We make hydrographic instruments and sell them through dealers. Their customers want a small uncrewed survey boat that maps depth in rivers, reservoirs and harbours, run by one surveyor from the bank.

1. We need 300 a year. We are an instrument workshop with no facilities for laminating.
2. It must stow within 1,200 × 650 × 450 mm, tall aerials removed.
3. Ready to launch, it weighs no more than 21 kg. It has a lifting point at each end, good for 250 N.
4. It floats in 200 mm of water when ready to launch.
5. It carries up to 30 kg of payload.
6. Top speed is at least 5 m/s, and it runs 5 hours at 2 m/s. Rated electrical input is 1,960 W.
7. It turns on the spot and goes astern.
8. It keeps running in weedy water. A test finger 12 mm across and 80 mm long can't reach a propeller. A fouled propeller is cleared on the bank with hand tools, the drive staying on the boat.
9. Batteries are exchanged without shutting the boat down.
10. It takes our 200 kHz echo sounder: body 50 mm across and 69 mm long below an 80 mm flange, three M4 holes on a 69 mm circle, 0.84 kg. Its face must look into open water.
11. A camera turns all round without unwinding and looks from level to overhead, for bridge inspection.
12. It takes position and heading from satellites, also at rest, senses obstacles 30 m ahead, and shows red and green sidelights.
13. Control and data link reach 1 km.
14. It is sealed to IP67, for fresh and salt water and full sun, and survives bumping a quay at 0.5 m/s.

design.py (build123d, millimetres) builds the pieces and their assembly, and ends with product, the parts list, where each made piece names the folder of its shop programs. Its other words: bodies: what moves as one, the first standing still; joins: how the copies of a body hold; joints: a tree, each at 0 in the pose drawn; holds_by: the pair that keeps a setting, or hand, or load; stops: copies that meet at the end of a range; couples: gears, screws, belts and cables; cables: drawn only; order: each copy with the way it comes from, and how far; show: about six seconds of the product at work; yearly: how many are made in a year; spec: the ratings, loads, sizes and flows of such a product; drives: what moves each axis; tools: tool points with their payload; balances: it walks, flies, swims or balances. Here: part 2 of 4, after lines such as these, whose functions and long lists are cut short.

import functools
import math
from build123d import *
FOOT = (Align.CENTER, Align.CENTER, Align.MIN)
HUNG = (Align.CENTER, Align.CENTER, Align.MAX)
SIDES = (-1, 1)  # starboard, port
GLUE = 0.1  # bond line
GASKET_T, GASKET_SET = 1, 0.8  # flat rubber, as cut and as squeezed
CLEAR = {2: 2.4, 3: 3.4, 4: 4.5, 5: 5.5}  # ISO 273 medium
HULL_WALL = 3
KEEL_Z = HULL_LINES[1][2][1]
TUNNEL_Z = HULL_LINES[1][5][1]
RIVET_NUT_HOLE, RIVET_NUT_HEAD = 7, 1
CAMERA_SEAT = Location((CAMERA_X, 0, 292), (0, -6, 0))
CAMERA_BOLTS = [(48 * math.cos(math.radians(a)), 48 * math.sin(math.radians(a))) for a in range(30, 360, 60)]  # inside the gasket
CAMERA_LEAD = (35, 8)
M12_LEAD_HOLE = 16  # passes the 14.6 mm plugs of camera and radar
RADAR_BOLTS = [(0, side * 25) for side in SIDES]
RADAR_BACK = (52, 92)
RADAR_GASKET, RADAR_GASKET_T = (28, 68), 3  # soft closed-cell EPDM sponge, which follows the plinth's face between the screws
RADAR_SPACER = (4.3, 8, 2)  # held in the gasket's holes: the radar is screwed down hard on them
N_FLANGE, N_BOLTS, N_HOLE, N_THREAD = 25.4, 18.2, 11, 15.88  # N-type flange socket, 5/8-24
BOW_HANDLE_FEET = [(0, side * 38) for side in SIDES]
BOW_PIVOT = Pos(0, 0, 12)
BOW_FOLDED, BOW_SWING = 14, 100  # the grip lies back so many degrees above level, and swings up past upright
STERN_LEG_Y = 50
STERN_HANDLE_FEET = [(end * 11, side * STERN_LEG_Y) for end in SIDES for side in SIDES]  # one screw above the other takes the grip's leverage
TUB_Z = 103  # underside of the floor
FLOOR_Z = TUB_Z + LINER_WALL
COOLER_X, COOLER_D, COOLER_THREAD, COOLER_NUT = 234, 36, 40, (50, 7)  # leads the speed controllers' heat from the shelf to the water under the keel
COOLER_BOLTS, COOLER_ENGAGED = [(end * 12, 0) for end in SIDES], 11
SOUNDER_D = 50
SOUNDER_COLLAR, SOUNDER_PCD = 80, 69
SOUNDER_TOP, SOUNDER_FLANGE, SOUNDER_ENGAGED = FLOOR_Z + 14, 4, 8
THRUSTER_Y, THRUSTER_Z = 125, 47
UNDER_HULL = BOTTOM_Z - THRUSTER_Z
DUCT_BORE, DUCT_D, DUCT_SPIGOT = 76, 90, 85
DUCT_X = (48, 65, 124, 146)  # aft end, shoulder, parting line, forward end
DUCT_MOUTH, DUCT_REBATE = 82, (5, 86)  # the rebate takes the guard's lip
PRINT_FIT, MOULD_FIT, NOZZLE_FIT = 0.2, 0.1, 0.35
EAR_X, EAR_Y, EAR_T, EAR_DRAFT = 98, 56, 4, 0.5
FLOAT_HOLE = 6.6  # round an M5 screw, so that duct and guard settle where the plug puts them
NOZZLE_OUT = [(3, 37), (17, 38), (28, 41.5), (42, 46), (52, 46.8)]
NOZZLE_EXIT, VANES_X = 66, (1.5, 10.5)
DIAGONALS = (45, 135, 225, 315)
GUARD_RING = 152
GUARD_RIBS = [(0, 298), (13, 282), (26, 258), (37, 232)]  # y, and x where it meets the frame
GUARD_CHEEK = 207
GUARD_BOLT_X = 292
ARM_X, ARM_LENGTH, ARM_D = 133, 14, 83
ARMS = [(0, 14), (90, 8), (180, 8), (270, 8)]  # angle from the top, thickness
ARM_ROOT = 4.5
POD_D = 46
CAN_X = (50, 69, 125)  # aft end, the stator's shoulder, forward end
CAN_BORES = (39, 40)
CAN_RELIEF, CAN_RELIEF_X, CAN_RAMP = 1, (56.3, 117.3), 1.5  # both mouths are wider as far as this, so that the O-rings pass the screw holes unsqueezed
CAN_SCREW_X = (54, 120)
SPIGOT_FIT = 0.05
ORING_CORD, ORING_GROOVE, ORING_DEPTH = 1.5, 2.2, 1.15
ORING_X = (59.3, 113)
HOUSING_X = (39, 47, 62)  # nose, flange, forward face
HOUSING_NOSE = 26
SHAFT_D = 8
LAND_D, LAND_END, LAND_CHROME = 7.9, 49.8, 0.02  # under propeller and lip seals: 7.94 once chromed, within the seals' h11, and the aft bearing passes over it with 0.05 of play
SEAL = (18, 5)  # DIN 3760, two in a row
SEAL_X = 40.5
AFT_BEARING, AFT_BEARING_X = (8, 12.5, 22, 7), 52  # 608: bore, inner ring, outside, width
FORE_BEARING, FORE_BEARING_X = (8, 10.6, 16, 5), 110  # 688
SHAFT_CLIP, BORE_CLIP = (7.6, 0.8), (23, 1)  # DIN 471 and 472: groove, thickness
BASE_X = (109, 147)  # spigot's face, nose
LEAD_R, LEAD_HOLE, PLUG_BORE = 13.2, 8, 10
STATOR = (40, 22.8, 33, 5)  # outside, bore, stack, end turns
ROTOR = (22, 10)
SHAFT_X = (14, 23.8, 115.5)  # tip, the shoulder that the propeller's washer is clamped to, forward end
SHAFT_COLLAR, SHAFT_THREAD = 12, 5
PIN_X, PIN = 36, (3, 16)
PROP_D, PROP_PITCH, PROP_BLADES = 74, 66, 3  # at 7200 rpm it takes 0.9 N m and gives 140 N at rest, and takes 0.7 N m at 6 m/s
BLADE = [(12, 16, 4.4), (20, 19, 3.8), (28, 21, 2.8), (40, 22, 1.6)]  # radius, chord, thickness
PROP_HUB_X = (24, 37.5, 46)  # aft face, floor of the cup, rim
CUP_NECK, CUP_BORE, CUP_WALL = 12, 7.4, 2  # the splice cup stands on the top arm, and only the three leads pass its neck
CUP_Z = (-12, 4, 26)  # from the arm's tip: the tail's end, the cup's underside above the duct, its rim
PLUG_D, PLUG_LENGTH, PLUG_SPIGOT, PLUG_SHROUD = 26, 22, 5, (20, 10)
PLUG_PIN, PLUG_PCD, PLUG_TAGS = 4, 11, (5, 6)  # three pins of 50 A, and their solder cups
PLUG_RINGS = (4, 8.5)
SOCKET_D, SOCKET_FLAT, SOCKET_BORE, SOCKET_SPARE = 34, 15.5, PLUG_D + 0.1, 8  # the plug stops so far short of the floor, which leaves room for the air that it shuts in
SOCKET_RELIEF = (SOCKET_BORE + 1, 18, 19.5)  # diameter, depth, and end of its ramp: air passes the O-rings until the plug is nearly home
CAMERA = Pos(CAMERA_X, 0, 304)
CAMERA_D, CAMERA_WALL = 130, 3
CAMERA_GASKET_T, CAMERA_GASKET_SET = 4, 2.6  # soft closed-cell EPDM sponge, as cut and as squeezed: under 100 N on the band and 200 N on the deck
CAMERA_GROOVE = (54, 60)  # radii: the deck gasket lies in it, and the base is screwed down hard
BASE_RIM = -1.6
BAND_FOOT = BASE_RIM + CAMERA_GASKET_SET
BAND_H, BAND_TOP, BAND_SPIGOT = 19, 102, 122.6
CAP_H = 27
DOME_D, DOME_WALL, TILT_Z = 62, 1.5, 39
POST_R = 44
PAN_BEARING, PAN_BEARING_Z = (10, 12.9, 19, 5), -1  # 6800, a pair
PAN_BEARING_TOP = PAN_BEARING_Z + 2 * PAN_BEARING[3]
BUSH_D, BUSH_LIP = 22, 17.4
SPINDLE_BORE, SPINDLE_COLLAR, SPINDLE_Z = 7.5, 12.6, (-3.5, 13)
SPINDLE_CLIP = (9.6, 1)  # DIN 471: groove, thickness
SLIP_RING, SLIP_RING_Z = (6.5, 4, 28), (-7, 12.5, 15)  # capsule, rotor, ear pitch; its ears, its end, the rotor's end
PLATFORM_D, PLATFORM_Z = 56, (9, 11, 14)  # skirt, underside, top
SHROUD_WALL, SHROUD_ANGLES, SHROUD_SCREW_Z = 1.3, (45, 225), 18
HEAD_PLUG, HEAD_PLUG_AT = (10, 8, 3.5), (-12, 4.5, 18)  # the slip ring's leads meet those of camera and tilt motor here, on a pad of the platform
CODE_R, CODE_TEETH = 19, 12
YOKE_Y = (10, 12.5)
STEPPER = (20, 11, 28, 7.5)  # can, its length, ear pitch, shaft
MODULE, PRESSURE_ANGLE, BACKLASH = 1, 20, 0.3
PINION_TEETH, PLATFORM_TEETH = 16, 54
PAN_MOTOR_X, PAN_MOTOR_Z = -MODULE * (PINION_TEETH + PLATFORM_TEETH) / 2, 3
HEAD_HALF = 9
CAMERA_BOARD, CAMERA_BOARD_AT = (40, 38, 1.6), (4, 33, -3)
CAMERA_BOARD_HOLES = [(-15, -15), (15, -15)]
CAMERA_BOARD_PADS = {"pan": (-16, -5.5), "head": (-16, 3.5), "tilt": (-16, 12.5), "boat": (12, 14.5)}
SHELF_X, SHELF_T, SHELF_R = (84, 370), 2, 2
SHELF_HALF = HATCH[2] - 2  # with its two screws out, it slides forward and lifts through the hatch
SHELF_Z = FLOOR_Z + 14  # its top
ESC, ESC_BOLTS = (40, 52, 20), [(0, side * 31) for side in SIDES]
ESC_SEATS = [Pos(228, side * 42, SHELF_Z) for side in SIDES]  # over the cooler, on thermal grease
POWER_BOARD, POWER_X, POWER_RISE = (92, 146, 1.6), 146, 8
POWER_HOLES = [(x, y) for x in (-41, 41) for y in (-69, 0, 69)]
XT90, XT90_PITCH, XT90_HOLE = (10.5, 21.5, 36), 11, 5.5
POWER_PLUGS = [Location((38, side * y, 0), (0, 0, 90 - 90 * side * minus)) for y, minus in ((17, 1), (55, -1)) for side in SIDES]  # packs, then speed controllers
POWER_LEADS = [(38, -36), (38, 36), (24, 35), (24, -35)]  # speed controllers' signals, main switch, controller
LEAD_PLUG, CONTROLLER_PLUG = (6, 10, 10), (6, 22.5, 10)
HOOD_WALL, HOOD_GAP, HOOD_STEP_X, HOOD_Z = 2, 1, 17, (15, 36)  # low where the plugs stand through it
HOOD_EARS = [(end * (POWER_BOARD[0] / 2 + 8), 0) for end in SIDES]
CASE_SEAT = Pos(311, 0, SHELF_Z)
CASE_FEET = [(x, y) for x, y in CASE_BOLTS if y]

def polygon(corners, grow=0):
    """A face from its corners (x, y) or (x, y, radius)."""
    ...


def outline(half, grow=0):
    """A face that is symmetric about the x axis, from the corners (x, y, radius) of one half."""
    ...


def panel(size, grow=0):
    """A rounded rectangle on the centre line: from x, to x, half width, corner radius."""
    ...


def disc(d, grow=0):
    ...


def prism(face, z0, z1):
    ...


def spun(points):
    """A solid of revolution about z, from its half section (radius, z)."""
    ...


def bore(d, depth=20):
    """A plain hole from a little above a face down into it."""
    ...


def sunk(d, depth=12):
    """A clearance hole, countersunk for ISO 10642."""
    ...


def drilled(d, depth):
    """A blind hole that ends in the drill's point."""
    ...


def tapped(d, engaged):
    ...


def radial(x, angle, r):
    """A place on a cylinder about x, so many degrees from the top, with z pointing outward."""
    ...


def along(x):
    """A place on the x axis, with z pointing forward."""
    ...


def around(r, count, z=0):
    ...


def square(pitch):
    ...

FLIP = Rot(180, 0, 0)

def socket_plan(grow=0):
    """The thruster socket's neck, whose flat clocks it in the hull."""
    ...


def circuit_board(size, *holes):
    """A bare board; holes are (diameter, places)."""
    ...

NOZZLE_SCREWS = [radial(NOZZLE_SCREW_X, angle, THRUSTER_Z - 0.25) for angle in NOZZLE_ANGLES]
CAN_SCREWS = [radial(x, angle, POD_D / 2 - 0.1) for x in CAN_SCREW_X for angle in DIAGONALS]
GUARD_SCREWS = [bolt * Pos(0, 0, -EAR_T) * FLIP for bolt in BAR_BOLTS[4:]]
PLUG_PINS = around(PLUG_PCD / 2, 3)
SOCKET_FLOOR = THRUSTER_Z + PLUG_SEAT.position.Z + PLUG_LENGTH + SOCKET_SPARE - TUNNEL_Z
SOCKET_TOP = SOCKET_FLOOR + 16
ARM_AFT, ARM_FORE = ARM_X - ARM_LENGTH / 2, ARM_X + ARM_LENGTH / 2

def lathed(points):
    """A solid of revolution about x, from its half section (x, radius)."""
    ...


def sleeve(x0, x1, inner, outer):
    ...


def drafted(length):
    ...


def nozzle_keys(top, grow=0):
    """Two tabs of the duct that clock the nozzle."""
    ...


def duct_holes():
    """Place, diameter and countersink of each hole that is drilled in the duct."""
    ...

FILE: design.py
def make_duct(holes=True):
    aft, shoulder, parting, front = DUCT_X
    inner, spigot, outer, mouth = DUCT_BORE / 2, DUCT_SPIGOT / 2, DUCT_D / 2, DUCT_MOUTH / 2
    tip, barrel, step, rebate = spigot - drafted(shoulder - aft), outer - drafted(parting - shoulder), front - DUCT_REBATE[0], DUCT_REBATE[1] / 2
    ear_aft, ear_edge, slot = 2 * EAR_X - parting, EAR_Y + 7, CUP_NECK / 2 + 2 * MOULD_FIT
    with BuildPart() as duct:
        add(lathed([(aft, inner), (aft, tip - 0.6), (aft + 0.8, tip), (shoulder, spigot), (shoulder, barrel), (parting, outer), (front, outer - drafted(front - parting)), (front, rebate), (step, rebate - 0.3),
                    (step, mouth), (shoulder + 1, mouth - drafted(step - shoulder)), (shoulder - 7, inner + 0.2)]))
        ears = prism(outline([(ear_aft, ear_edge - 0.6, 7), (parting, ear_edge, 0)]), 0, UNDER_HULL).split(Plane(Location((EAR_X, 0, UNDER_HULL - EAR_T), (0, EAR_DRAFT, 0))), Keep.TOP)
        add(ears - sleeve(0, front, 1, DUCT_MOUTH + 2))  # they lie against the hull
        add(prism(outline([(ARM_X - slot, slot, slot - 0.2), (front, slot + 0.3, 0)]), mouth - 1, outer + 1), mode=Mode.SUBTRACT)  # the motor slides in and out with its splice cup and plug on
        add(nozzle_keys(barrel - 0.1))
        for angle, thickness in ARMS:  # recesses that take the motor's arms
            side, start = thickness / 2 + MOULD_FIT, ARM_AFT - MOULD_FIT
            recess = prism(outline([(start, side, 0), (front, side + 0.3, 0)]), 0, outer).split(Plane((start, 0, ARM_D / 2 + 0.02), z_dir=(-drafted(1), 0, 1)), Keep.BOTTOM)
            add(Rot(angle, 0, 0) * recess, mode=Mode.SUBTRACT)
        if holes:
            add([place * (sunk(screw, 7) if screw else bore(d, 7)) for place, d, screw in duct_holes()], mode=Mode.SUBTRACT)
    return duct.part


def make_nozzle(holes=True):
    aft, shoulder = DUCT_X[:2]
    seat, inner, throat = DUCT_SPIGOT / 2 + NOZZLE_FIT, DUCT_BORE / 2, (VANES_X[1], NOZZLE_EXIT / 2)
    lip, ring = (0, NOZZLE_OUT[0][1] - 2.5), (29, inner - drafted(aft - 29))
    with BuildPart() as nozzle:
        with BuildSketch():
            with BuildLine():
                Spline(*NOZZLE_OUT, tangents=((1, 0.03), (1, 0.015)))
                Polyline(NOZZLE_OUT[-1], (shoulder, THRUSTER_Z), (shoulder, seat + 0.6), (shoulder - 0.6, seat), (40, seat - drafted(shoulder - 40)), (33.5, inner + 2.7), (33.5, inner + 1.7),
                         (aft, inner + 1.5), (aft, inner), ring)  # cored out round the propeller's ring
                Spline(ring, throat, tangents=((-1, -0.015), (-1, -0.03)))
                Polyline(throat, (0, throat[1] + 0.2), lip)
                TangentArc(lip, NOZZLE_OUT[0], tangent=(0, 1))
            make_face()
        revolve(axis=Axis.X)
        add(lathed([(0, 0), (0, 3, 2), (8, 7.8, 8), (VANES_X[1], 8), (VANES_X[1], 5.6), (8, 5.2), (2.6, 1.8), (2.6, 0)]))  # tail cone on five straightening vanes
        vane = Plane.XZ * polygon([(VANES_X[0], 3.2), (8, 6.5), (VANES_X[1], 6.5), (VANES_X[1], throat[1] + 1), (VANES_X[0], throat[1] + 1)])
        vane = extrude(vane, 2, both=True, mode=Mode.PRIVATE) & prism(outline([(VANES_X[0], 0.7, 0), (VANES_X[1], 1.3, 0)]), 0, DUCT_D)
        add([Rot(72 * k, 0, 0) * vane for k in range(5)])
        add(lathed([(VANES_X[0], 19.8), (VANES_X[1], 19.3), (VANES_X[1], 21.7), (VANES_X[0], 21.2)]))  # leaves no gap for a 12 mm finger
        add(nozzle_keys(THRUSTER_Z + 2, 2 * MOULD_FIT) + [place * sunk(3, 6) for place in NOZZLE_SCREWS if holes], mode=Mode.SUBTRACT)
    return nozzle.part


GUARD_UNDER = UNDER_HULL - EAR_T
GUARD_OPENING = [(DUCT_X[2], DUCT_MOUTH / 2 + 0.6, 0), (218, DUCT_MOUTH / 2 + 0.6, 40), (GUARD_BOLT_X + 8, 0, 8)]
CHEEK_FOOT = -7


def guard_rib(y, end):
    """Points of a rib's lower edge, and of its upper edge, from the ring to the frame."""
    low, start = -math.sqrt((DUCT_D / 2 - 1.5) ** 2 - y**2) - (y == 0), DUCT_X[3] + 1
    way = lambda along, up: (start + along * (end - start), low + up * (GUARD_UNDER - low))
    return [way(0, 0), way(0.1, -0.02), way(0.4, 0.135), way(0.7, 0.51), (end - 3, GUARD_UNDER + 1)], [(start, low + 6), way(0.34, 0.24), way(0.6, 0.56), (end - 14, UNDER_HULL)]


def trough(r, x0, x1):
    """Half round under the axis, with drafted sides up to the hull."""
    top = r + drafted(UNDER_HULL)
    rim = Wire([Edge.make_three_point_arc((x0, -r, 0), (x0, 0, -r), (x0, r, 0)), *Wire.make_polygon([(x0, r, 0), (x0, top, UNDER_HULL), (x0, -top, UNDER_HULL), (x0, -r, 0)], close=False).edges()])
    return Solid.extrude(Face(rim), (x1 - x0, 0, 0))


def tapered(half, z0, z1, draft):
    """A prism on an outline that widens upward."""
    rings = [Pos(0, 0, z) * outline(half, (z - z0 + 1) * math.tan(math.radians(draft))).outer_wire() for z in (z0, z1)]
    return Solid.make_loft(rings, ruled=True)


def make_weed_guard():
    front, outer, mouth = DUCT_X[3], DUCT_D / 2 - 0.2, DUCT_MOUTH / 2
    tip, rebate = front - DUCT_REBATE[0] + 2 * MOULD_FIT, DUCT_REBATE[1] / 2 - MOULD_FIT
    with BuildPart() as guard:
        with BuildSketch(Plane.XZ):  # ring and cheeks
            with BuildLine():
                Polyline((GUARD_CHEEK, GUARD_UNDER + 1), (front, GUARD_UNDER + 1), (front, -outer - 1), (GUARD_RING, -outer - 1), (GUARD_RING - 0.5, 2 * CHEEK_FOOT), (GUARD_RING - 0.3, CHEEK_FOOT))
                RadiusArc((GUARD_RING - 0.3, CHEEK_FOOT), (GUARD_CHEEK, GUARD_UNDER + 1), -130)
            make_face()
        extrude(amount=DUCT_D, both=True)
        add(trough(outer, front, GUARD_CHEEK) - trough(mouth, front, GUARD_CHEEK), mode=Mode.INTERSECT)
        add(lathed([(tip, mouth + 0.1), (front, mouth), (front, rebate), (tip, rebate - 0.3)]).split(Plane.XY.offset(-2), Keep.BOTTOM))  # lip, in the duct's rebate
        rim = tapered([(front - 1, outer + 1.5, 0), (228, outer + 1.5, 60), (GUARD_BOLT_X + 8, 24, 6)], GUARD_UNDER, UNDER_HULL, 2)  # frame, against the hull
        add((rim - tapered(GUARD_OPENING, GUARD_UNDER, UNDER_HULL, 2)).split(Plane.YZ.offset(front)))
        for y, end in GUARD_RIBS:
            lower, upper = guard_rib(y, end)
            edges = [Edge.make_spline(lower), Edge.make_spline(upper), *Wire.make_polygon([lower[-1], (end + 1, UNDER_HULL), upper[-1]], close=False).edges(), Edge.make_line(lower[0], upper[0])]
            blade = Solid.extrude(Plane.XZ.offset(3) * Face(Wire(edges)), (0, 6, 0))
            blade &= Solid.extrude(Plane.YZ * polygon([(-2.2, -50), (2.2, -50), (2.2 - drafted(75), 25), (drafted(75) - 2.2, 25)]), (GUARD_BOLT_X + 10, 0, 0))
            add([Pos(0, at, 0) * blade for at in {-y, y}])
        add([place * bore(FLOAT_HOLE, EAR_T + 1) for place in GUARD_SCREWS], mode=Mode.SUBTRACT)
    return guard.part


def blade():
    """One right-hand blade on a helix of even pitch, thinning to its tip."""
    rings = []
    for r, chord, thick in BLADE:
        slope = math.atan2(PROP_PITCH, 2 * math.pi * r)
        section = Plane((PROP_HUB_X[2] - 7.6, 0, r), x_dir=(math.sin(slope), -math.cos(slope), 0), z_dir=(0, 0, 1))
        rings.append(section * outline([(-chord / 2, 0.45, 0), (0, thick / 2 + 0.3, chord), (chord / 2, 0.45, 0)]).outer_wire())
    return Solid.make_loft(rings) & sleeve(0, DUCT_X[1], 2, PROP_D)


def make_starboard_propeller():
    aft, floor, rim = PROP_HUB_X
    with BuildPart() as prop:
        add(lathed([(aft, 0), (aft, 10, 2), (floor - 2, 19.5, 25), (rim, POD_D / 2 - 1), (rim, 0)]))
        add([Rot(360 * k / PROP_BLADES, 0, 0) * blade() for k in range(PROP_BLADES)])
        add([sleeve(floor, rim + 1, 1, HOUSING_NOSE + 2), along(rim) * bore(LAND_D + PRINT_FIT, rim)], mode=Mode.SUBTRACT)
        with Locations((PIN_X - PIN[0] / 2, 0, 0)):  # slot for the drive pin
            Box(PIN[0] + 1, PIN[0] + PRINT_FIT, PIN[1] + 1, align=(Align.MIN, Align.CENTER, Align.CENTER), mode=Mode.SUBTRACT)
    return prop.part


def make_port_propeller():
    other = make_starboard_propeller()
    with BuildPart() as prop:
        add(other.mirror(Plane.XZ))
    return prop.part


def oring_groove(x, bore_d):
    return sleeve(x - ORING_GROOVE / 2, x + ORING_GROOVE / 2, bore_d - 2 * ORING_DEPTH, bore_d + 1)


CAN_OUTSIDE = [(CAN_X[0], POD_D / 2), (CAN_X[2], POD_D / 2)]
AFT_MOUTH, FORE_MOUTH = ((d + CAN_RELIEF) / 2 for d in CAN_BORES)
CAN_FORE = [(CAN_X[2], FORE_MOUTH + 0.4), (CAN_X[2] - 1, FORE_MOUTH), (CAN_RELIEF_X[1], FORE_MOUTH), (CAN_RELIEF_X[1] - CAN_RAMP, CAN_BORES[1] / 2), (CAN_X[1], CAN_BORES[1] / 2), (CAN_X[1], CAN_BORES[0] / 2)]
CAN_AFT = [(CAN_X[0], AFT_MOUTH + 0.4), (CAN_X[0] + 1, AFT_MOUTH), (CAN_RELIEF_X[0], AFT_MOUTH), (CAN_RELIEF_X[0] + CAN_RAMP, CAN_BORES[0] / 2)]


def make_motor_can():
    with BuildPart() as can:
        add(lathed(CAN_OUTSIDE + CAN_FORE + CAN_AFT[::-1]))
        add([place * sunk(3, 5) for place in CAN_SCREWS], mode=Mode.SUBTRACT)
    return can.part


AFT_SPIGOT, FORE_SPIGOT = ((d - SPIGOT_FIT) / 2 for d in CAN_BORES)
AFT_STEP, FORE_STEP = AFT_MOUTH - SPIGOT_FIT, FORE_MOUTH - SPIGOT_FIT  # fill the can's mouths under the screws
CAN_ENGAGED = 5.5
HOUSING_OUTSIDE = [(HOUSING_X[0], HOUSING_NOSE / 2 - 0.5), (HOUSING_X[0] + 0.5, HOUSING_NOSE / 2), (HOUSING_X[1], HOUSING_NOSE / 2), (HOUSING_X[1], POD_D / 2 - 0.5), (HOUSING_X[1] + 0.5, POD_D / 2),
                   (CAN_X[0], POD_D / 2), (CAN_X[0], AFT_STEP), (CAN_RELIEF_X[0], AFT_STEP), (CAN_RELIEF_X[0] + 0.5, AFT_SPIGOT), (HOUSING_X[2] - 0.5, AFT_SPIGOT), (HOUSING_X[2], AFT_SPIGOT - 0.5)]
HOUSING_INSIDE = [(HOUSING_X[2], AFT_BEARING[2] / 2 + 0.4), (HOUSING_X[2] - 0.4, AFT_BEARING[2] / 2), (AFT_BEARING_X, AFT_BEARING[2] / 2), (AFT_BEARING_X, SEAL[0] / 2 + 0.3), (AFT_BEARING_X - 1, SEAL[0] / 2),
                  (SEAL_X, SEAL[0] / 2), (SEAL_X, SHAFT_D / 2 + 2), (HOUSING_X[0], SHAFT_D / 2 + 2)]
BORE_CLIP_X = AFT_BEARING_X + AFT_BEARING[3]


def make_seal_housing():
    with BuildPart() as housing:
        add(lathed(HOUSING_OUTSIDE + HOUSING_INSIDE))
        add([oring_groove(ORING_X[0], CAN_BORES[0]), sleeve(BORE_CLIP_X, BORE_CLIP_X + BORE_CLIP[1] + 0.1, SEAL[0], BORE_CLIP[0])], mode=Mode.SUBTRACT)
        add([radial(CAN_SCREW_X[0], angle, AFT_STEP) * tapped(3, CAN_ENGAGED - 0.5) for angle in DIAGONALS], mode=Mode.SUBTRACT)
    return housing.part


BASE_OUTSIDE = [(BASE_X[0], FORE_SPIGOT - 0.5), (BASE_X[0] + 0.5, FORE_SPIGOT), (CAN_RELIEF_X[1] - 0.5, FORE_SPIGOT), (CAN_RELIEF_X[1], FORE_STEP), (CAN_X[2], FORE_STEP), (CAN_X[2], POD_D / 2),
                (ARM_AFT, POD_D / 2), (ARM_AFT, ARM_D / 2), (ARM_FORE, ARM_D / 2), (ARM_FORE, POD_D / 2 - 1)]
NOSE_RADIUS = ((POD_D / 2 - 1) ** 2 + (BASE_X[1] - ARM_FORE) ** 2) / (2 * (BASE_X[1] - ARM_FORE))
SEAT_END = FORE_BEARING_X + FORE_BEARING[3] + 0.5  # the forward bearing floats
BASE_INSIDE = [(SEAT_END + 1.5, 0), (SEAT_END + 1.5, 6), (SEAT_END, 6), (SEAT_END, FORE_BEARING[2] / 2), (BASE_X[0] + 0.4, FORE_BEARING[2] / 2), (BASE_X[0], FORE_BEARING[2] / 2 + 0.4)]
ARM_ENGAGED = 7
LEAD_DEPTH, PLUG_DEPTH = 26, 29.5
HUB_D = POD_D + 1


def spider():
    """The hub and its four arms, seen along the axis."""
    with BuildSketch(mode=Mode.PRIVATE) as arms:
        Circle(HUB_D / 2)
        for angle, thickness in ARMS:
            Rectangle(thickness, ARM_D, align=(Align.CENTER, Align.MIN), rotation=angle)
        fillet([v for v in arms.vertices() if abs(math.hypot(v.X, v.Y) - HUB_D / 2) < 0.01], ARM_ROOT)
    return arms.face()


def make_motor_base():
    with BuildPart() as base:
        with BuildSketch():
            with BuildLine():
                Polyline((BASE_X[1], 0), *BASE_INSIDE, *BASE_OUTSIDE)
                RadiusArc(BASE_OUTSIDE[-1], (BASE_X[1], 0), NOSE_RADIUS)
            make_face()
        revolve(axis=Axis.X)
        extrude(Plane.YZ.offset(ARM_AFT) * (disc(ARM_D + 2) - spider()), ARM_LENGTH, dir=(1, 0, 0), mode=Mode.SUBTRACT)
        holes = [oring_groove(ORING_X[1], CAN_BORES[1]), radial(ARM_X, 0, ARM_D / 2) * drilled(PLUG_BORE, PLUG_DEPTH), Location((BASE_X[0], 0, LEAD_R), (0, -90, 0)) * drilled(LEAD_HOLE, LEAD_DEPTH)]
        holes += [radial(CAN_SCREW_X[1], angle, FORE_STEP) * tapped(3, CAN_ENGAGED) for angle in DIAGONALS]
        holes += [radial(ARM_X, angle, ARM_D / 2) * tapped(3, ARM_ENGAGED) for angle, _ in ARMS[1:]]
        add(holes, mode=Mode.SUBTRACT)
    return base.part


SHAFT_CLIP_X = AFT_BEARING_X - SHAFT_CLIP[1]
SHAFT_AFT = [(SHAFT_X[0], SHAFT_THREAD / 2 - 0.5), (SHAFT_X[0] + 0.5, SHAFT_THREAD / 2), (SHAFT_X[1], SHAFT_THREAD / 2), (SHAFT_X[1], LAND_D / 2 - 0.4), (SHAFT_X[1] + 1.5, LAND_D / 2),
             (LAND_END, LAND_D / 2), (LAND_END + 0.5, SHAFT_D / 2), (BORE_CLIP_X, SHAFT_D / 2), (BORE_CLIP_X, SHAFT_COLLAR / 2)]
SHAFT_FORE = [(CAN_X[1], SHAFT_COLLAR / 2), (CAN_X[1], ROTOR[1] / 2 - 0.02), (FORE_BEARING_X - 0.3, ROTOR[1] / 2 - 0.02), (FORE_BEARING_X, ROTOR[1] / 2 - 0.32), (FORE_BEARING_X, SHAFT_D / 2), (SHAFT_X[2] - 0.4, SHAFT_D / 2), (SHAFT_X[2], SHAFT_D / 2 - 0.4)]
THREAD_RELIEF = (1.6, 3.8)


def make_propeller_shaft():
    with BuildPart() as shaft:
        add(lathed([(SHAFT_X[0], 0), *SHAFT_AFT, *SHAFT_FORE, (SHAFT_X[2], 0)]))
        grooves = [sleeve(SHAFT_CLIP_X - 0.1, AFT_BEARING_X, SHAFT_CLIP[0], SHAFT_COLLAR), sleeve(SHAFT_X[1] - THREAD_RELIEF[0], SHAFT_X[1], THREAD_RELIEF[1], SHAFT_COLLAR)]
        add(grooves + [Pos(PIN_X, 0, SHAFT_D) * bore(PIN[0], 2 * SHAFT_D)], mode=Mode.SUBTRACT)
    return shaft.part


def make_stator():
    outside, inside, stack, turns = STATOR
    with BuildPart() as stator:
        add(spun([(inside / 2, 0), (outside / 2 - 0.02, 0), (outside / 2 - 0.02, stack), (inside / 2, stack)]))
        with Locations((0, 0, stack / 2)), PolarLocations((outside + inside) / 4 - 0.6, 9, 180):  # nine coils
            Box(5.4, 7.6, stack + 2 * turns)
        fillet([e for e in stator.edges() if abs(e.center().Z - stack / 2) > stack / 2 + turns - 0.1 and e.length < 6], 3)
    return stator.part


def make_rotor():
    with BuildPart() as rotor:
        Cylinder(ROTOR[0] / 2, STATOR[2], align=FOOT)
        Hole(ROTOR[1] / 2)
        with PolarLocations(ROTOR[0] / 2, 6):  # gaps between six magnets
            Box(3, 1.2, STATOR[2], align=FOOT, mode=Mode.SUBTRACT)
    return rotor.part


def make_lip_seal():
    r, outside, w = LAND_D / 2, SEAL[0] / 2, SEAL[1]
    with BuildPart() as seal:
        add(spun([(r + 1, 0), (outside - 0.3, 0), (outside, 0.5), (outside, w), (outside - 1.2, w), (outside - 1.2, 1.4), (r + 1.8, 1.4), (r + 2, 4.6), (r + 1, 4.6), (r, 3.6), (r + 0.9, 1.4)]))
    return seal.part


CUP_D = PLUG_D - 2 * MOULD_FIT  # follows the plug into the socket
CUP_ROOM, CUP_FLAT = CUP_D / 2 - CUP_WALL, 9.5


def cup_room():
    """The leads' way up the tail, and the chamber that takes their slack, with a flat that clocks the plug."""
    tail, under, rim = CUP_Z
    floor, lead = under + CUP_WALL, CUP_BORE / 2
    room = spun([(0, tail), (lead, tail), (lead + drafted(under - tail), under), (lead + CUP_WALL, floor), (CUP_ROOM - drafted(rim - floor), floor, 1), (CUP_ROOM, rim), (0, rim)])
    return room.split(Plane((CUP_FLAT, 0, rim), z_dir=(1, 0, -drafted(1))), Keep.BOTTOM)


def make_splice_cup():
    (tail, under, rim), r, stem, neck, face = CUP_Z, CUP_D / 2, PLUG_BORE / 2 - 0.05, CUP_NECK / 2, ARM_LENGTH / 2 + GLUE
    with BuildPart() as cup:
        add(spun([(0, tail), (stem - 0.45, tail), (stem + drafted(tail), tail + 0.5), (stem, 0), (neck - drafted(under), 0), (neck, under), (r - drafted(rim - under), under, 2), (r, rim), (0, rim)]))
        with BuildSketch(Plane.XZ):  # a tab lies against the arm's face and clocks the cup
            add(polygon([(0, 0), (face, 0), (face, -3), (face + 1.4, -3), (face + 1.5, under), (0, under)]))
        extrude(amount=2, both=True)
        add(cup_room(), mode=Mode.SUBTRACT)
    return cup.part


def make_thruster_plug():
    r, top, spigot, (shroud, depth) = PLUG_D / 2, PLUG_LENGTH, CUP_ROOM - 1.5 * GLUE, PLUG_SHROUD
    with BuildPart() as plug:
        add(spun([(0, -PLUG_SPIGOT), (spigot - 0.5, -PLUG_SPIGOT), (spigot, 0.5 - PLUG_SPIGOT), (spigot, 0), (0, 0)]).split(Plane.YZ.offset(CUP_FLAT - 1.5 * GLUE), Keep.BOTTOM))
        add(spun([(0, 0), (r, 0), (r, top - 1), (r - 1, top), (shroud / 2, top), (shroud / 2, top - depth), (0, top - depth)]))
        add([part for pin in PLUG_PINS for part in (pin * pillar(PLUG_PIN, top - depth, top - 1), pin * pillar(PLUG_TAGS[0], -PLUG_SPIGOT - PLUG_TAGS[1], -PLUG_SPIGOT))])
        add([Rot(0, -90, 0) * oring_groove(z, SOCKET_BORE) for z in PLUG_RINGS], mode=Mode.SUBTRACT)
        with Locations((r, 0, top)):  # keyway
            Box(2.4, 3, depth, align=HUNG, mode=Mode.SUBTRACT)
    return plug.part


def make_thruster_socket():
    r, room, seat, floor, (shroud, depth) = SOCKET_D / 2, SOCKET_BORE / 2, HULL_WALL + GLUE, SOCKET_FLOOR, PLUG_SHROUD
    flange, nose, (wide, relief, ramp) = TUB_Z - TUNNEL_Z - GLUE, floor - SOCKET_SPARE - depth + 1, SOCKET_RELIEF
    with BuildPart() as socket:
        extrude(socket_plan(), seat)
        add(spun([(0, seat), (r + 5, seat), (r + 5, flange), (r, flange), (r, floor + 6), (6, SOCKET_TOP), (0, SOCKET_TOP)]))  # the flange is bedded between the skins
        add(spun([(0, 0), (room + 1, 0), (wide / 2, 1.5), (wide / 2, relief), (room, ramp), (room, floor),
                  (shroud / 2 - 0.2, floor), (shroud / 2 - 0.2, nose + 1), (shroud / 2 - 1.2, nose), (0, nose)]), mode=Mode.SUBTRACT)
        add([pin * pillar(PLUG_PIN, nose, floor) for pin in PLUG_PINS], mode=Mode.SUBTRACT)
        with Locations((room, 0, floor)):  # key
            Box(2, 2.4, floor - nose, align=HUNG)
    return socket.part


# ---------------------------------------------------------------- pan-and-tilt camera
CAMERA_UNDER = CAMERA.inverse() * CAMERA_SEAT  # the sloping underside
POST_SPOTS = [Rot(0, 0, angle) * Pos(POST_R, 0, 0) for angle in DIAGONALS]
SHROUD_SCREWS = [Rot(0, 0, angle) * Pos(0, 0, SHROUD_SCREW_Z) * along(PLATFORM_D / 2) for angle in SHROUD_ANGLES]
HEAD_PLUGS = [Pos(HEAD_PLUG_AT[0], side * HEAD_PLUG_AT[1], HEAD_PLUG_AT[2]) for side in SIDES]  # camera, tilt motor
BOAT_LEAD, BOAT_LEAD_Z = 3.5, 12.5  # the camera's lead, and its height from the hole in the floor to the board
BOAT_LEAD_WAY = Vector(CAMERA_BOARD_AT[:2]) + Vector(CAMERA_BOARD_PADS["boat"]) - Vector(CAMERA_LEAD)
BOAT_LEAD_GRIP = Plane((*CAMERA_LEAD, BOAT_LEAD_Z), x_dir=BOAT_LEAD_WAY, z_dir=(0, 0, 1)).location * Pos(14, 0, 0)
POST_SCREW_Z = 4
PAN_EARS = [Pos(PAN_MOTOR_X, side * STEPPER[2] / 2, PAN_MOTOR_Z) for side in SIDES]
TILT_MOTOR = Location((0, YOKE_Y[1], TILT_Z), (90, 0, 0))
TILT_EARS = [TILT_MOTOR * Pos(side * STEPPER[2] / 2, 0, 0) for side in SIDES]
CAMERA_BOARD_SEAT = Pos(*CAMERA_BOARD_AT)
STEPPER_EAR = 0.8

SLIP_EARS = [Pos(end * SLIP_RING[2] / 2, 0, SLIP_RING_Z[0]) for end in SIDES]
BUSH_FOOT = PAN_BEARING_Z - 1
BUSH_OUTSIDE = [(PAN_BEARING_TOP, BUSH_D / 2), (BUSH_FOOT, BUSH_D / 2)]
BUSH_R = PAN_BEARING[2] / 2 + 0.015  # room for retaining compound
BUSH_INSIDE = [(PAN_BEARING_TOP, BUSH_R + 0.3), (PAN_BEARING_TOP - 0.3, BUSH_R), (PAN_BEARING_Z, BUSH_R), (PAN_BEARING_Z, BUSH_LIP / 2), (BUSH_FOOT, BUSH_LIP / 2)]
SPINDLE_R = PAN_BEARING[0] / 2 - 0.01  # slides in both bearings
SPINDLE_OUTSIDE = [(SPINDLE_Z[0], SPINDLE_R - 0.3), (SPINDLE_Z[0] + 0.3, SPINDLE_R), (PAN_BEARING_TOP, SPINDLE_R), (PAN_BEARING_TOP, SPINDLE_COLLAR / 2), (SPINDLE_Z[1], SPINDLE_COLLAR / 2)]
SPINDLE_GROOVE = (PAN_BEARING_Z - SPINDLE_CLIP[1] - 0.1, PAN_BEARING_Z)


def pillar(d, z0, z1):
    return Solid.make_cylinder(d / 2, z1 - z0, Plane.XY.offset(z0))


def make_camera_base():
    r, top, (inner, outer) = CAMERA_D / 2, PAN_BEARING_TOP, CAMERA_GROOVE
    board_posts = [CAMERA_BOARD_SEAT * Pos(*spot) for spot in CAMERA_BOARD_HOLES]
    with BuildPart() as base:
        add(spun([(0, -30), (r, -30), (r, BASE_RIM - 0.7), (r - 0.7, BASE_RIM), (BAND_SPIGOT / 2, BASE_RIM), (BAND_SPIGOT / 2, BAND_FOOT + 1.2), (0, BAND_FOOT + 1.2)]))
        add(pillar(CAMERA_D - 11, -30, 3).split(Plane(CAMERA_UNDER).offset(CAMERA_WALL), Keep.TOP), mode=Mode.SUBTRACT)
        add(CAMERA_UNDER * (pillar(2 * outer + 0.6, 0, CAMERA_GASKET_SET + 2) - pillar(2 * inner - 4, 0, CAMERA_GASKET_SET + 2)))  # bead over the gasket's groove
        with Locations(BOAT_LEAD_GRIP * Pos(0, 0, 3)):  # a fork grips the lead
            Box(3, BOAT_LEAD + 4, 30, align=HUNG)
            Box(3, BOAT_LEAD, 3 + BOAT_LEAD / 2, align=HUNG, mode=Mode.SUBTRACT)
        add([pillar(BUSH_D + 4, -30, top)] + [spot * pillar(9, -30, POST_SCREW_Z + 2) for spot in POST_SPOTS] + [place * pillar(5.5, -25, 0) for place in board_posts])
        add([ear * pillar(5.5, -30, -STEPPER_EAR) for ear in PAN_EARS] + [CAMERA_UNDER * Pos(*spot) * pillar(9, 0, 8) for spot in CAMERA_BOLTS])
        add([ear * pillar(9, -20, 7) for ear in SLIP_EARS])
        split(bisect_by=Plane(CAMERA_UNDER), keep=Keep.TOP)
        seat = BUSH_D / 2 + GLUE
        holes = [spun([(0, -30), (BUSH_LIP / 2, -30), (BUSH_LIP / 2, BUSH_FOOT), (seat, BUSH_FOOT), (seat, top - 0.5), (seat + 0.5, top), (0, top)])]
        holes += [spot * spun([(0, -30), (3.1, -30), (3.1, POST_SCREW_Z), (1.7, POST_SCREW_Z), (1.7, 9), (0, 9)]) for spot in POST_SPOTS]
        holes += [CAMERA_UNDER * Pos(*spot) * pillar(5, -1, 7) for spot in CAMERA_BOLTS]  # heat-set inserts
        holes += [CAMERA_UNDER * (pillar(2 * outer, -1, CAMERA_GASKET_SET) - pillar(2 * inner, -1, CAMERA_GASKET_SET))]
        holes += [place * bore(1.8, 6) for place in board_posts] + [ear * bore(1.8, 7) for ear in PAN_EARS] + [ear * FLIP * bore(1.8, 6.3) for ear in SLIP_EARS]
        holes += [prism(panel((-SLIP_RING[2] / 2 - 3, SLIP_RING[2] / 2 + 3, 3, 2.9)), -30, SLIP_RING_Z[0])]  # pocket for the slip ring's ears
        holes += [Rot(0, 0, 135) * Pos(0, 0, -4.8) * along(5) * pillar(5, 0, 9), CAMERA_UNDER * Pos(*CAMERA_LEAD, CAMERA_WALL) * bore(M12_LEAD_HOLE, 5)]  # ways for the leads
        add(holes, mode=Mode.SUBTRACT)
    return base.part


def make_camera_gasket():
    with BuildPart() as gasket:
        with BuildSketch():
            Circle(CAMERA_GROOVE[1] - 0.5)
            Circle(CAMERA_GROOVE[0] + 0.5, mode=Mode.SUBTRACT)
        extrude(amount=CAMERA_GASKET_T)
    return gasket.part


def make_band_gasket():
    with BuildPart() as gasket:
        with BuildSketch():
            Circle(CAMERA_D / 2 - 0.7)
            Circle(BAND_SPIGOT / 2 + 0.1, mode=Mode.SUBTRACT)
        extrude(amount=CAMERA_GASKET_T)
    return gasket.part


def make_window_band():
    foot, top, wall, waist = CAMERA_D / 2 - 1, BAND_TOP / 2, 2.5, (BAND_FOOT + BAND_H) / 2
    with BuildPart() as band:
        add(spun([(foot, BAND_FOOT), (foot - 5, waist, 60), (top, BAND_H), (top - wall - 0.5, BAND_H), (foot - 5 - wall - 0.4, waist, 57), (foot - wall, BAND_FOOT + 1.6), (foot - wall, BAND_FOOT)]))
    return band.part


def make_camera_cap():
    top, hole = BAND_TOP / 2, DOME_D / 2 + 1
    with BuildPart() as cap:
        add(spun([(top, BAND_H), (top - 5, CAP_H - 1, 8), (hole - 0.2, CAP_H), (hole, CAP_H - 4), (top - 7, CAP_H - 4.5), (top - 5.5, BAND_H - 1.5), (top - 3.3, BAND_H - 1.5), (top - 3.3, BAND_H)]))
        add([spot * pillar(7, POST_SCREW_Z + 2, CAP_H - 3.5) for spot in POST_SPOTS])
        add([spot * pillar(2.4, 0, POST_SCREW_Z + 12) for spot in POST_SPOTS], mode=Mode.SUBTRACT)
    return cap.part


DOME_FOOT = CAP_H - 4


def dome_body(wall=0, foot=DOME_FOOT):
    """A half ball on a skirt with 3 degrees of draft."""
    r, lean = DOME_D / 2 - wall, math.radians(3)
    start = Vector(r * math.cos(lean), 0, TILT_Z + r * math.sin(lean))
    hem = Vector(start.X + (start.Z - foot) * math.tan(lean), 0, foot)
    crown = Edge.make_three_point_arc(start, (r * math.sqrt(0.5), 0, TILT_Z + r * math.sqrt(0.5)), (0, 0, TILT_Z + r))
    return Solid.revolve(Face(Wire([crown, *Wire.make_polygon([(0, 0, TILT_Z + r), (0, 0, foot), hem, start], close=False).edges()])), 360, Axis.Z)


def make_dome():
    with BuildPart() as dome:
        add(dome_body())
        add(dome_body(DOME_WALL), mode=Mode.SUBTRACT)
    return dome.part


def make_bearing_bush():
    with BuildPart() as bush:
        add(spun([(r, z) for z, r in BUSH_OUTSIDE + BUSH_INSIDE[::-1]]))
    return bush.part


def make_pan_spindle():
    with BuildPart() as spindle:
        add(spun([(0, SPINDLE_Z[0]), *[(r, z) for z, r in SPINDLE_OUTSIDE], (0, SPINDLE_Z[1])]))
        Hole(SPINDLE_BORE / 2)
        add(pillar(SPINDLE_COLLAR, *SPINDLE_GROOVE) - pillar(SPINDLE_CLIP[0], *SPINDLE_GROOVE), mode=Mode.SUBTRACT)
    return spindle.part


def gear(teeth, turn=0):
    """Involute teeth, each thinned by half the backlash; the first stands so many pitches from the x axis."""
    pitch = MODULE * teeth / 2
    base, root, tip = pitch * math.cos(math.radians(PRESSURE_ANGLE)), pitch - 1.25 * MODULE, pitch + MODULE
    involute = lambda r: math.tan(math.acos(base / r)) - math.acos(base / r)
    half = lambda r: (math.pi * MODULE - BACKLASH) / (4 * pitch) + involute(pitch) - involute(max(r, base))
    flanks = []
    for k in range(teeth):
        for side, radii in ((-1, (root, pitch, tip)), (1, (tip, pitch, root))):
            flanks.append([Vector(r, 0).rotate(Axis.Z, 360 * (k + turn) / teeth + side * math.degrees(half(r))) for r in radii])
    return Face(Wire([edge for a, b in zip(flanks, flanks[1:] + flanks[:1]) for edge in (Edge.make_three_point_arc(*a), Edge.make_line(a[-1], b[0]))]))


def slip_rotor(z0, z1, grow=0):
    """The slip ring's rotor, with the flat that drives it."""
    return pillar(SLIP_RING[1] + 2 * grow, z0, z1).split(Plane.YZ.offset(SLIP_RING[1] / 2 - 0.5 + grow), Keep.BOTTOM)


def make_pan_platform():
    skirt, under, top = PLATFORM_Z
    r, seat, hub, rim = PLATFORM_D / 2, SPINDLE_COLLAR / 2 + GLUE, PAN_BEARING_TOP + 1, PLATFORM_D / 2 - 4
    with BuildPart() as platform:
        add(spun([(0, SPINDLE_Z[1]), (seat, SPINDLE_Z[1]), (seat, hub + 0.3), (seat + 0.3, hub), (seat + 2, hub), (seat + 2, under), (rim + 1, under), (rim + 1, top - 1), (r, top - 1), (r, top),
                  (r - 1.5, top), (r - 1.5, top + 2), (r - 3, top + 2), (r - 3, top), (4, top), (4, SLIP_RING_Z[2]), (0, SLIP_RING_Z[2])]))
        add(prism(gear(PLATFORM_TEETH) - disc(2 * rim), skirt, top - 1))
        add(slip_rotor(under, top + 2, PRINT_FIT), mode=Mode.SUBTRACT)
        with Locations((0, 0, under)), PolarLocations(CODE_R, CODE_TEETH):  # code ring
            Box(1.2, 5, 6, align=HUNG)
        with Locations((0, CODE_R, under)):  # one wide tooth marks straight ahead
            Box(8, 1.6, 6, align=HUNG)
        for side in SIDES:  # yoke
            with BuildSketch(Plane.XZ.offset(side * sum(YOKE_Y) / 2)):
                add(polygon([(-10, top), (10, top), (17.5, TILT_Z - 3, 3), (17.5, TILT_Z + 5, 3), (-17.5, TILT_Z + 5, 3), (-17.5, TILT_Z - 3, 3)]))
            extrude(amount=(YOKE_Y[1] - YOKE_Y[0]) / 2, both=True)
        with Locations((10, 0, top)):  # the head lies on this web when it looks level, and the tilt's steps are counted from there
            Box(4, 2 * YOKE_Y[0], TILT_Z - HEAD_HALF - top, align=FOOT)
        add([ear * pillar(6, 0, 3.5) for ear in TILT_EARS])  # bosses for heat-set inserts
        with Locations((HEAD_PLUG_AT[0], 0, top)):  # pad for the two plugs
            Box(HEAD_PLUG[0] - 2, 2 * HEAD_PLUG_AT[1] + HEAD_PLUG[1] - 2, HEAD_PLUG_AT[2] - top, align=FOOT)
        for angle in SHROUD_ANGLES:  # lugs for the shroud's screws
            lug = prism(outline([(r - 8.5, 2.8, 0), (r, 2.8, 0)]) & disc(2 * (r - SHROUD_WALL) - 0.1), top, SHROUD_SCREW_Z + 2.8)
            add(Rot(0, 0, angle) * lug)
        add([place * bore(1.8, 7.5) for place in SHROUD_SCREWS], mode=Mode.SUBTRACT)
        add([TILT_MOTOR * pillar(3.3, -1, 2 * YOKE_Y[1] + 1)] + [ear * pillar(3, -1, 4) for ear in TILT_EARS], mode=Mode.SUBTRACT)
    return platform.part


def make_shroud():
    r, slot = PLATFORM_D / 2, 16
    with BuildPart() as shroud:
        for radius, mode in ((r, Mode.ADD), (r - SHROUD_WALL, Mode.SUBTRACT)):
            add(spun([(0, PLATFORM_Z[2]), (radius, PLATFORM_Z[2]), (radius, TILT_Z + radius, radius - 0.5), (0, TILT_Z + radius)]), mode=mode)
        with Locations((-slot / 2, 0, TILT_Z - 10)):  # the lens looks through here
            Box(2 * r, slot, 2 * r, align=(Align.MIN, Align.CENTER, Align.MIN), mode=Mode.SUBTRACT)
        add([place * bore(CLEAR[2], 3) for place in SHROUD_SCREWS], mode=Mode.SUBTRACT)
    return shroud.part


def d_shaft(length, grow=0):
    """A 3 mm shaft with one flat, from z = 0 up."""
    return pillar(3 + 2 * grow, 0, length).split(Plane.YZ.offset(1 + grow), Keep.BOTTOM)


def make_camera_head():
    with BuildPart() as head:
        with BuildSketch(Plane.XZ):
            add(outline([(-7, HEAD_HALF, 5), (13, HEAD_HALF, 1)]))
        extrude(amount=YOKE_Y[0] - 1.5, both=True)
        Cylinder(4, 2 * YOKE_Y[0] - 0.6, rotation=(90, 0, 0))
        with Locations((3, 0, 0)):  # pocket for the camera module
            Box(11, 14.2, 14.2, align=(Align.MIN, Align.CENTER, Align.CENTER), mode=Mode.SUBTRACT)
        add([Location((0, YOKE_Y[1], 0), (90, 0, 0)) * d_shaft(STEPPER[3] + 0.5, 0.05), Location((0, -YOKE_Y[1], 0), (-90, 0, 0)) * pillar(3 + GLUE, 0, 8), along(4) * bore(4, 12)], mode=Mode.SUBTRACT)
    return head.part


def make_camera_module():
    with BuildPart() as module:
        Box(14, 14, 8, align=FOOT)
        add(spun([(0, 8), (6, 8), (6, 16), (7, 16), (7, 22), (5, 22), (4.5, 21), (0, 21.6)]))
    return module.part


def make_stepper_can():
    d, length, ears, _ = STEPPER
    with BuildPart() as can:
        Cylinder(d / 2, length, align=HUNG)
        with BuildSketch():
            SlotCenterToCenter(ears, 5.5)
            with GridLocations(ears, 0, 2, 1):
                Circle(CLEAR[2] / 2, mode=Mode.SUBTRACT)
        extrude(amount=-STEPPER_EAR)
        add(bore(3.06, 5), mode=Mode.SUBTRACT)
    return can.part


def make_stepper_shaft():
    with BuildPart() as shaft:
        add([pillar(3, -5, 0.5), d_shaft(STEPPER[3])])
    return shaft.part


def make_pan_wheel():
    low, high = (z - PAN_MOTOR_Z for z in (PLATFORM_Z[0] - 0.5, PLATFORM_Z[2] - 1.5))
    with BuildPart() as wheel:
        add([pillar(7, 1, low), prism(gear(PINION_TEETH, 0.5), low, high)])
        add(d_shaft(high, 0.05), mode=Mode.SUBTRACT)
    return wheel.part


def make_slip_ring():
    (d, rotor, ears), (foot, end, _) = SLIP_RING, SLIP_RING_Z
    with BuildPart() as capsule:
        with BuildSketch(Plane.XY.offset(foot)):
            SlotCenterToCenter(ears, 5.5)
            Circle(d / 2 + 1)
            with GridLocations(ears, 0, 2, 1):
                Circle(CLEAR[2] / 2, mode=Mode.SUBTRACT)
        extrude(amount=-STEPPER_EAR)
        add(pillar(d, foot, end))
        add(pillar(rotor + 0.06, end - 6, end), mode=Mode.SUBTRACT)
    return capsule.part


def make_slip_ring_rotor():
    _, end, tip = SLIP_RING_Z
    with BuildPart() as rotor:
        add([pillar(SLIP_RING[1], end - 6, end), slip_rotor(end, tip)])
    return rotor.part


def make_code_sensor():
    with BuildPart() as fork:
        Box(5, 10, 10, align=FOOT)
        with Locations((0, 0, 4)):
            Box(5, 3.4, 7, align=FOOT, mode=Mode.SUBTRACT)
    return fork.part


def make_camera_board():
    return circuit_board(CAMERA_BOARD, (2.2, CAMERA_BOARD_HOLES))


# ---------------------------------------------------------------- fittings on deck
ROD_FOOT, ROD_BASE, ROD_D = 9, 106, 20  # above the deck
ROD_TOPS = (415, 327)
# Each rod stands on a close-wound barrel spring: it holds the rod upright to 0.6 N m, and gives way to a knock, passing under 2 N m to the deck when laid flat
SPRING_Z, SPRING_WIRE, SPRING_D = (31, 82), 3, (18, 23)  # its ends, its wire, and its outside at the ends and at the belly
N_FLANGE_T = 2
KNOB_STUD = 20
GNSS_RING, GNSS_STUD = 9, 14


def make_rod_base():
    (low, high), wire, (end, belly), r = SPRING_Z, SPRING_WIRE, SPRING_D, 9.5
    coils = round((high - low) / wire)
    with BuildPart() as base:
        add(spun([(N_THREAD / 2, ROD_FOOT), (r, ROD_FOOT), (r, low), (0, low), (0, 19), (N_THREAD / 2, 19)]))  # N plug
        with BuildSketch(Plane.XZ):  # the coils are drawn as rings
            with Locations(*[((belly - wire - (belly - end) * abs(2 * k / (coils - 1) - 1)) / 2, low + (k + 0.5) * wire) for k in range(coils)]):
                Circle(wire / 2 + 0.05)
        revolve(axis=Axis.Z)
        add(pillar(2 * r, high, ROD_BASE))  # ferrule
    return base.part


def rod(top):
    with BuildPart(mode=Mode.PRIVATE) as tube:
        add(spun([(0, ROD_BASE), (ROD_D / 2, ROD_BASE), (ROD_D / 2, top - 22), (11.3, top - 21), (11.3, top, 2), (0, top)]))
    return tube.part


def make_long_rod():
    return rod(ROD_TOPS[0])


def make_short_rod():
    return rod(ROD_TOPS[1])


def make_antenna_socket():
    with BuildPart() as socket:
        with BuildSketch(Plane.XY.offset(GASKET_SET)):
            RectangleRounded(N_FLANGE, N_FLANGE, 3)
            with Locations(*square(N_BOLTS)):
                Circle(CLEAR[3] / 2, mode=Mode.SUBTRACT)
        extrude(amount=N_FLANGE_T)
        add(spun([(0, -12), (2.5, -12), (2.5, -7), (5, -7), (5, 2), (7, 2), (7, 8), (N_THREAD / 2, 8), (N_THREAD / 2, 19), (4, 19), (4, 12), (0, 12)]))
    return socket.part


def make_dust_cap():
    reach, rise = 42, 3
    with BuildPart() as cap:
        with BuildSketch():
            RectangleRounded(N_FLANGE + 3, N_FLANGE + 3, 4)
            Circle(N_HOLE / 2, mode=Mode.SUBTRACT)
            with Locations(*square(N_BOLTS)):
                Circle(CLEAR[3] / 2, mode=Mode.SUBTRACT)
        extrude(amount=GASKET_T)
        with BuildSketch(Plane.XZ.rotated((0, 0, 45))):  # tether, from a corner
            Polygon((-17, 0), (-17, 1), (-25, rise + 6), (8 - reach, rise + 6), (8 - reach, rise + 4.6), (-25.5, rise + 4.6), (-18.5, 0), align=None)
        extrude(amount=1.5, both=True)
        add(Rot(0, 0, 45) * Pos(-reach, 0, rise + 1) * spun([(0, 10), (9, 10, 1.5), (9, 0), (7.5, 0), (7.5, 8.5), (0, 8.5)]))
    return cap.part


def make_gnss_base():
    with BuildPart() as base:
        add(spun([(0, -GNSS_STUD), (6, -GNSS_STUD), (6, 0), (33.5, 0), (33.5, 2), (32, GNSS_RING), (0, GNSS_RING)]))
    return base.part


def make_gnss_cap():
    with BuildPart() as cap:
        add(spun([(0, GNSS_RING), (31.5, GNSS_RING), (30, GNSS_RING + 14, 6), (14, GNSS_RING + 16, 30), (0, GNSS_RING + 16)]))
    return cap.part


def make_gnss_nut():
    return panel_nut(12, 19, 4)


def radar_block(z0, z1, grow):
    with BuildPart(mode=Mode.PRIVATE) as block:
        with BuildSketch(Plane.XY.offset(z0)):
            RectangleRounded(RADAR_BACK[0] + grow, RADAR_BACK[1] + grow, 6)
        extrude(amount=z1 - z0)
    return block.part


def make_radar_back():
    with BuildPart() as back:
        add([radar_block(0, 9, 0), pillar(M12_LEAD_HOLE - 1, -8, 0)])
        add([Pos(*spot) * pillar(4, 0, 8) for spot in RADAR_BOLTS], mode=Mode.SUBTRACT)
    return back.part


def make_radar_gasket():
    with BuildPart() as gasket:
        with BuildSketch():
            RectangleRounded(*RADAR_GASKET, 6)
            Circle(M12_LEAD_HOLE / 2, mode=Mode.SUBTRACT)
            with Locations(*RADAR_BOLTS):
                Circle(RADAR_SPACER[1] / 2, mode=Mode.SUBTRACT)
        extrude(amount=RADAR_GASKET_T)
    return gasket.part


def make_radome():
    with BuildPart() as radome:
        add(radar_block(9, 20, 4))
        fillet(radome.faces().sort_by(Axis.Z)[-1].edges(), 4)
    return radome.part


HANDLE_THREAD = 12
BOW_LUG, BOW_PIN, BOW_KEY = (20, 14), (8, 10), (7, 70)  # lug's length and width; pin's diameter and length; radius and angle of the key on it
BOW_PINS = [BOW_PIVOT * Pos(0, y + math.copysign(BOW_LUG[1] / 2, y)) for _, y in BOW_HANDLE_FEET]
STERN_GRIP, STERN_LEG_T = (2, 45), 22
STERN_PINS = [Location((-7, side * (STERN_LEG_Y + STERN_LEG_T / 2), 17), (-90 * side, 0, 0)) for side in SIDES]


def grip_ribs(middle, d):
    return [Plane(middle, z_dir=(0, 1, 0)) * pillar(d + 2, y - 2, y + 2) for y in range(-16, 17, 8)]


def keyed_pin(place, sweep, grow=0):
    """A pivot of the bow handle, outboard from its lug, with a key that spans so many degrees."""
    (d, length), side = BOW_PIN, math.copysign(1, place.position.Y)
    frame = Plane(place.position, x_dir=(0, 0, -1), z_dir=(0, 1, 0)).offset(min(side, 0) * (length + grow))
    return frame * Solid.make_cylinder(d / 2 + grow, length + grow).fuse(Rot(0, 0, BOW_KEY[1] - sweep) * Solid.make_cylinder(BOW_KEY[0] + grow, length + grow, angle=sweep))


def make_bow_handle_bracket():
    length, width = BOW_LUG
    with BuildPart() as bracket:
        Box(length / 2, 2 * BOW_HANDLE_FEET[1][1], 3, align=(Align.MIN, Align.CENTER, Align.MIN))
        with Locations(*BOW_HANDLE_FEET):
            Box(length, width, BOW_PIVOT.position.Z, align=FOOT)
            with Locations(BOW_PIVOT):
                Cylinder(length / 2, width, rotation=(90, 0, 0))
        add([keyed_pin(place, BOW_KEY[1]) for place in BOW_PINS])
        add([Pos(*foot) * pillar(5, 0, HANDLE_THREAD) for foot in BOW_HANDLE_FEET], mode=Mode.SUBTRACT)
    return bracket.part


def make_bow_handle():
    d, reach, inner = 22, 34, BOW_PINS[1].position.Y + 0.3
    y, lean = inner + d / 2, Plane(BOW_PIVOT * Rot(0, BOW_FOLDED, 0))
    with BuildPart() as grip:
        with BuildLine(lean) as path:
            FilletPolyline((0, -y), (-reach, -y), (-reach, y), (0, y), radius=14)
        with BuildSketch(Plane(path.line @ 0, z_dir=path.line % 0)):
            Circle(d / 2)
        sweep()
        add(grip_ribs(path.line @ 0.5, d))
        for side in SIDES:  # a sleeve over each eye
            add(lean * Pos(0, side * y) * lathed([(-19, 0), (-19, d / 2 + 1), (d / 2 + 1, d / 2 + 1, d / 2), (d / 2 + 1, 0)]))
        with Locations(lean.location):
            Box(40, 2 * inner, 2 * d, mode=Mode.SUBTRACT)
        add([keyed_pin(place, BOW_KEY[1] + BOW_SWING, 0.1) for place in BOW_PINS], mode=Mode.SUBTRACT)  # the keys stop it both ways
    return grip.part


def make_stern_handle():
    d, (x, z) = 26, STERN_GRIP
    with BuildPart() as grip:
        for side in SIDES:
            with BuildSketch(Plane.XZ.offset(side * STERN_LEG_Y)):
                add(polygon([(-18, 0), (18, 0), (x + 18, 22, 60), (x + 13, z + 14, 13), (x - 13, z + 14, 13), (-19, 20, 60)]))
            extrude(amount=STERN_LEG_T / 2, both=True)
        fillet([e for e in grip.edges().filter_by(Axis.Y, reverse=True) if e.center().Z > 1], 5)
        with Locations((x, 0, z)):
            Cylinder(d / 2, 2 * STERN_LEG_Y, rotation=(90, 0, 0))
        add(grip_ribs((x, 0, z), d))
        add([Pos(*foot) * pillar(5, 0, HANDLE_THREAD) for foot in STERN_HANDLE_FEET] + [place * bore(3, 7) for place in STERN_PINS], mode=Mode.SUBTRACT)
    return grip.part


def make_wing_knob():
    with BuildPart() as knob:
        add(spun([(0, -KNOB_STUD), (2.1, -KNOB_STUD), (2.5, 0.4 - KNOB_STUD), (2.5, 0), (6.5, 0), (6.5, 27, 4), (0, 27)]))
        with BuildSketch(Plane.XZ):
            add(polygon([(-5, 2), (5, 2), (9, 15, 8), (19, 28, 4), (0, 28.5), (-19, 28, 4), (-9, 15, 8)]))
        extrude(amount=4, both=True)
    return knob.part


def make_rivet_nut():
    head, body = RIVET_NUT_HEAD, RIVET_NUT_HOLE / 2
    with BuildPart() as nut:
        add(spun([(2.5, head), (5, head), (5, 0), (body, 0), (body, -18.5), (body - 0.5, -19), (0, -19), (0, -16), (2.5, -16)]))
    return nut.part


def make_main_switch():
    with BuildPart() as switch:
        add(spun([(0, -21), (5, -21), (5, -18), (7, -18), (7, -15), (8, -15), (8, 0), (9, 0), (9, 1), (8, 2), (6, 2), (6, 1.6), (5.7, 1.6), (5.7, 2.2), (0, 2.2)]))
    return switch.part


def make_switch_nut():
    return panel_nut(16, 19, 3)


SOUNDER_RING_Z = KEEL_Z + 12


def make_sounder():
    r, top, z = SOUNDER_D / 2, SOUNDER_TOP, SOUNDER_RING_Z
    with BuildPart() as sounder:
        add(spun([(0, KEEL_Z), (r - 1, KEEL_Z), (r, KEEL_Z + 1), (r, z - 1.4), (r - 1.5, z - 1.4), (r - 1.5, z + 1.4), (r, z + 1.4), (r, top), (SOUNDER_COLLAR / 2, top), (SOUNDER_COLLAR / 2, top + SOUNDER_FLANGE),
                  (r - 1, top + SOUNDER_FLANGE), (r - 1, top + 20, 3), (6, top + 20), (6, top + 28), (0, top + 28)]))
        add([place * bore(CLEAR[4], 6) for place in around(SOUNDER_PCD / 2, 3, top + SOUNDER_FLANGE)], mode=Mode.SUBTRACT)
    return sounder.part


# ---------------------------------------------------------------- shelf, controller and batteries
def strip(path, t, r):
    """The section of a sheet bent along the path of its middle."""
    with BuildSketch(mode=Mode.PRIVATE) as section:
        with BuildLine():
            FilletPolyline(*path, radius=r + t / 2)
        trace(line_width=t)
    return section.sketch


HOOD_SEAT = Pos(POWER_X, 0, SHELF_Z)
SHELF_STUDS = [seat * Pos(*spot) for seat in ESC_SEATS for spot in ESC_BOLTS] + [HOOD_SEAT * Pos(*spot) for spot in HOOD_EARS]
SHELF_STANDOFFS = [HOOD_SEAT * Pos(*spot) for spot in POWER_HOLES]
SHELF_SCREWS = [CASE_SEAT * Pos(*spot) for spot in CASE_FEET]
COOLER_SCREWS = [Pos(COOLER_X + x, y, SHELF_Z) for x, y in COOLER_BOLTS]
CLINCH_HOLE = 4.2
SHELF_HOLES = [(place, d) for places, d in ((SHELF_STUDS, 3), (SHELF_STANDOFFS, CLINCH_HOLE), (SHELF_SCREWS, CLEAR[3]), (COOLER_SCREWS, CLEAR[5])) for place in places]
SHELF_WINDOWS = [(CASE_SEAT.position.X + 10, side * 34, 64, 52) for side in SIDES]
EAR_H = 4


def make_shelf():
    low, high, y = FLOOR_Z + GLUE, SHELF_Z - SHELF_T / 2, SHELF_HALF - SHELF_T / 2
    section = strip([(-y, low), (-y, high), (y, high), (y, low)], SHELF_T, SHELF_R)
    with BuildPart() as shelf:
        extrude(Plane.YZ.offset(SHELF_X[0]) * section, SHELF_X[1] - SHELF_X[0], dir=(1, 0, 0))
        add([place * bore(d, SHELF_T + 1) for place, d in SHELF_HOLES], mode=Mode.SUBTRACT)
        with BuildSketch(Plane.XY.offset(SHELF_Z)):
            for x, y, length, width in SHELF_WINDOWS:
                with Locations((x, y)):
                    RectangleRounded(length, width, 8)
        extrude(amount=-SHELF_T, mode=Mode.SUBTRACT)
    return shelf.part


def hood_body(wall=0):
    """Tall over the fuses and low round the plugs, or with a wall the room under it."""
    x, y = (size / 2 + HOOD_GAP + HOOD_WALL for size in POWER_BOARD[:2])
    low, tall = (prism(panel((-x, front, y, 5), -wall), 0, z - wall) for front, z in zip((x, HOOD_STEP_X), HOOD_Z))
    return low.fuse(tall)


def make_power_hood():
    plugs = [(place.position, XT90) for place in POWER_PLUGS] + list(zip(POWER_LEADS, [LEAD_PLUG] * 3 + [CONTROLLER_PLUG]))
    with BuildPart() as hood:
        add(hood_body())
        with BuildSketch():
            SlotCenterToCenter(2 * HOOD_EARS[1][0], 9)
            with Locations(*HOOD_EARS):
                Circle(CLEAR[3] / 2, mode=Mode.SUBTRACT)
        extrude(amount=EAR_H)
        add(hood_body(HOOD_WALL), mode=Mode.SUBTRACT)
        for spot, (length, width, _) in plugs:
            with Locations(spot):
                Box(length + 0.8, width + 0.8, 2 * HOOD_Z[1], mode=Mode.SUBTRACT)
        with Locations((-15, 0, 23)), GridLocations(7, 0, 7, 1):  # vents in both sides
            Box(2, 2 * POWER_BOARD[1], 16, mode=Mode.SUBTRACT)
    return hood.part
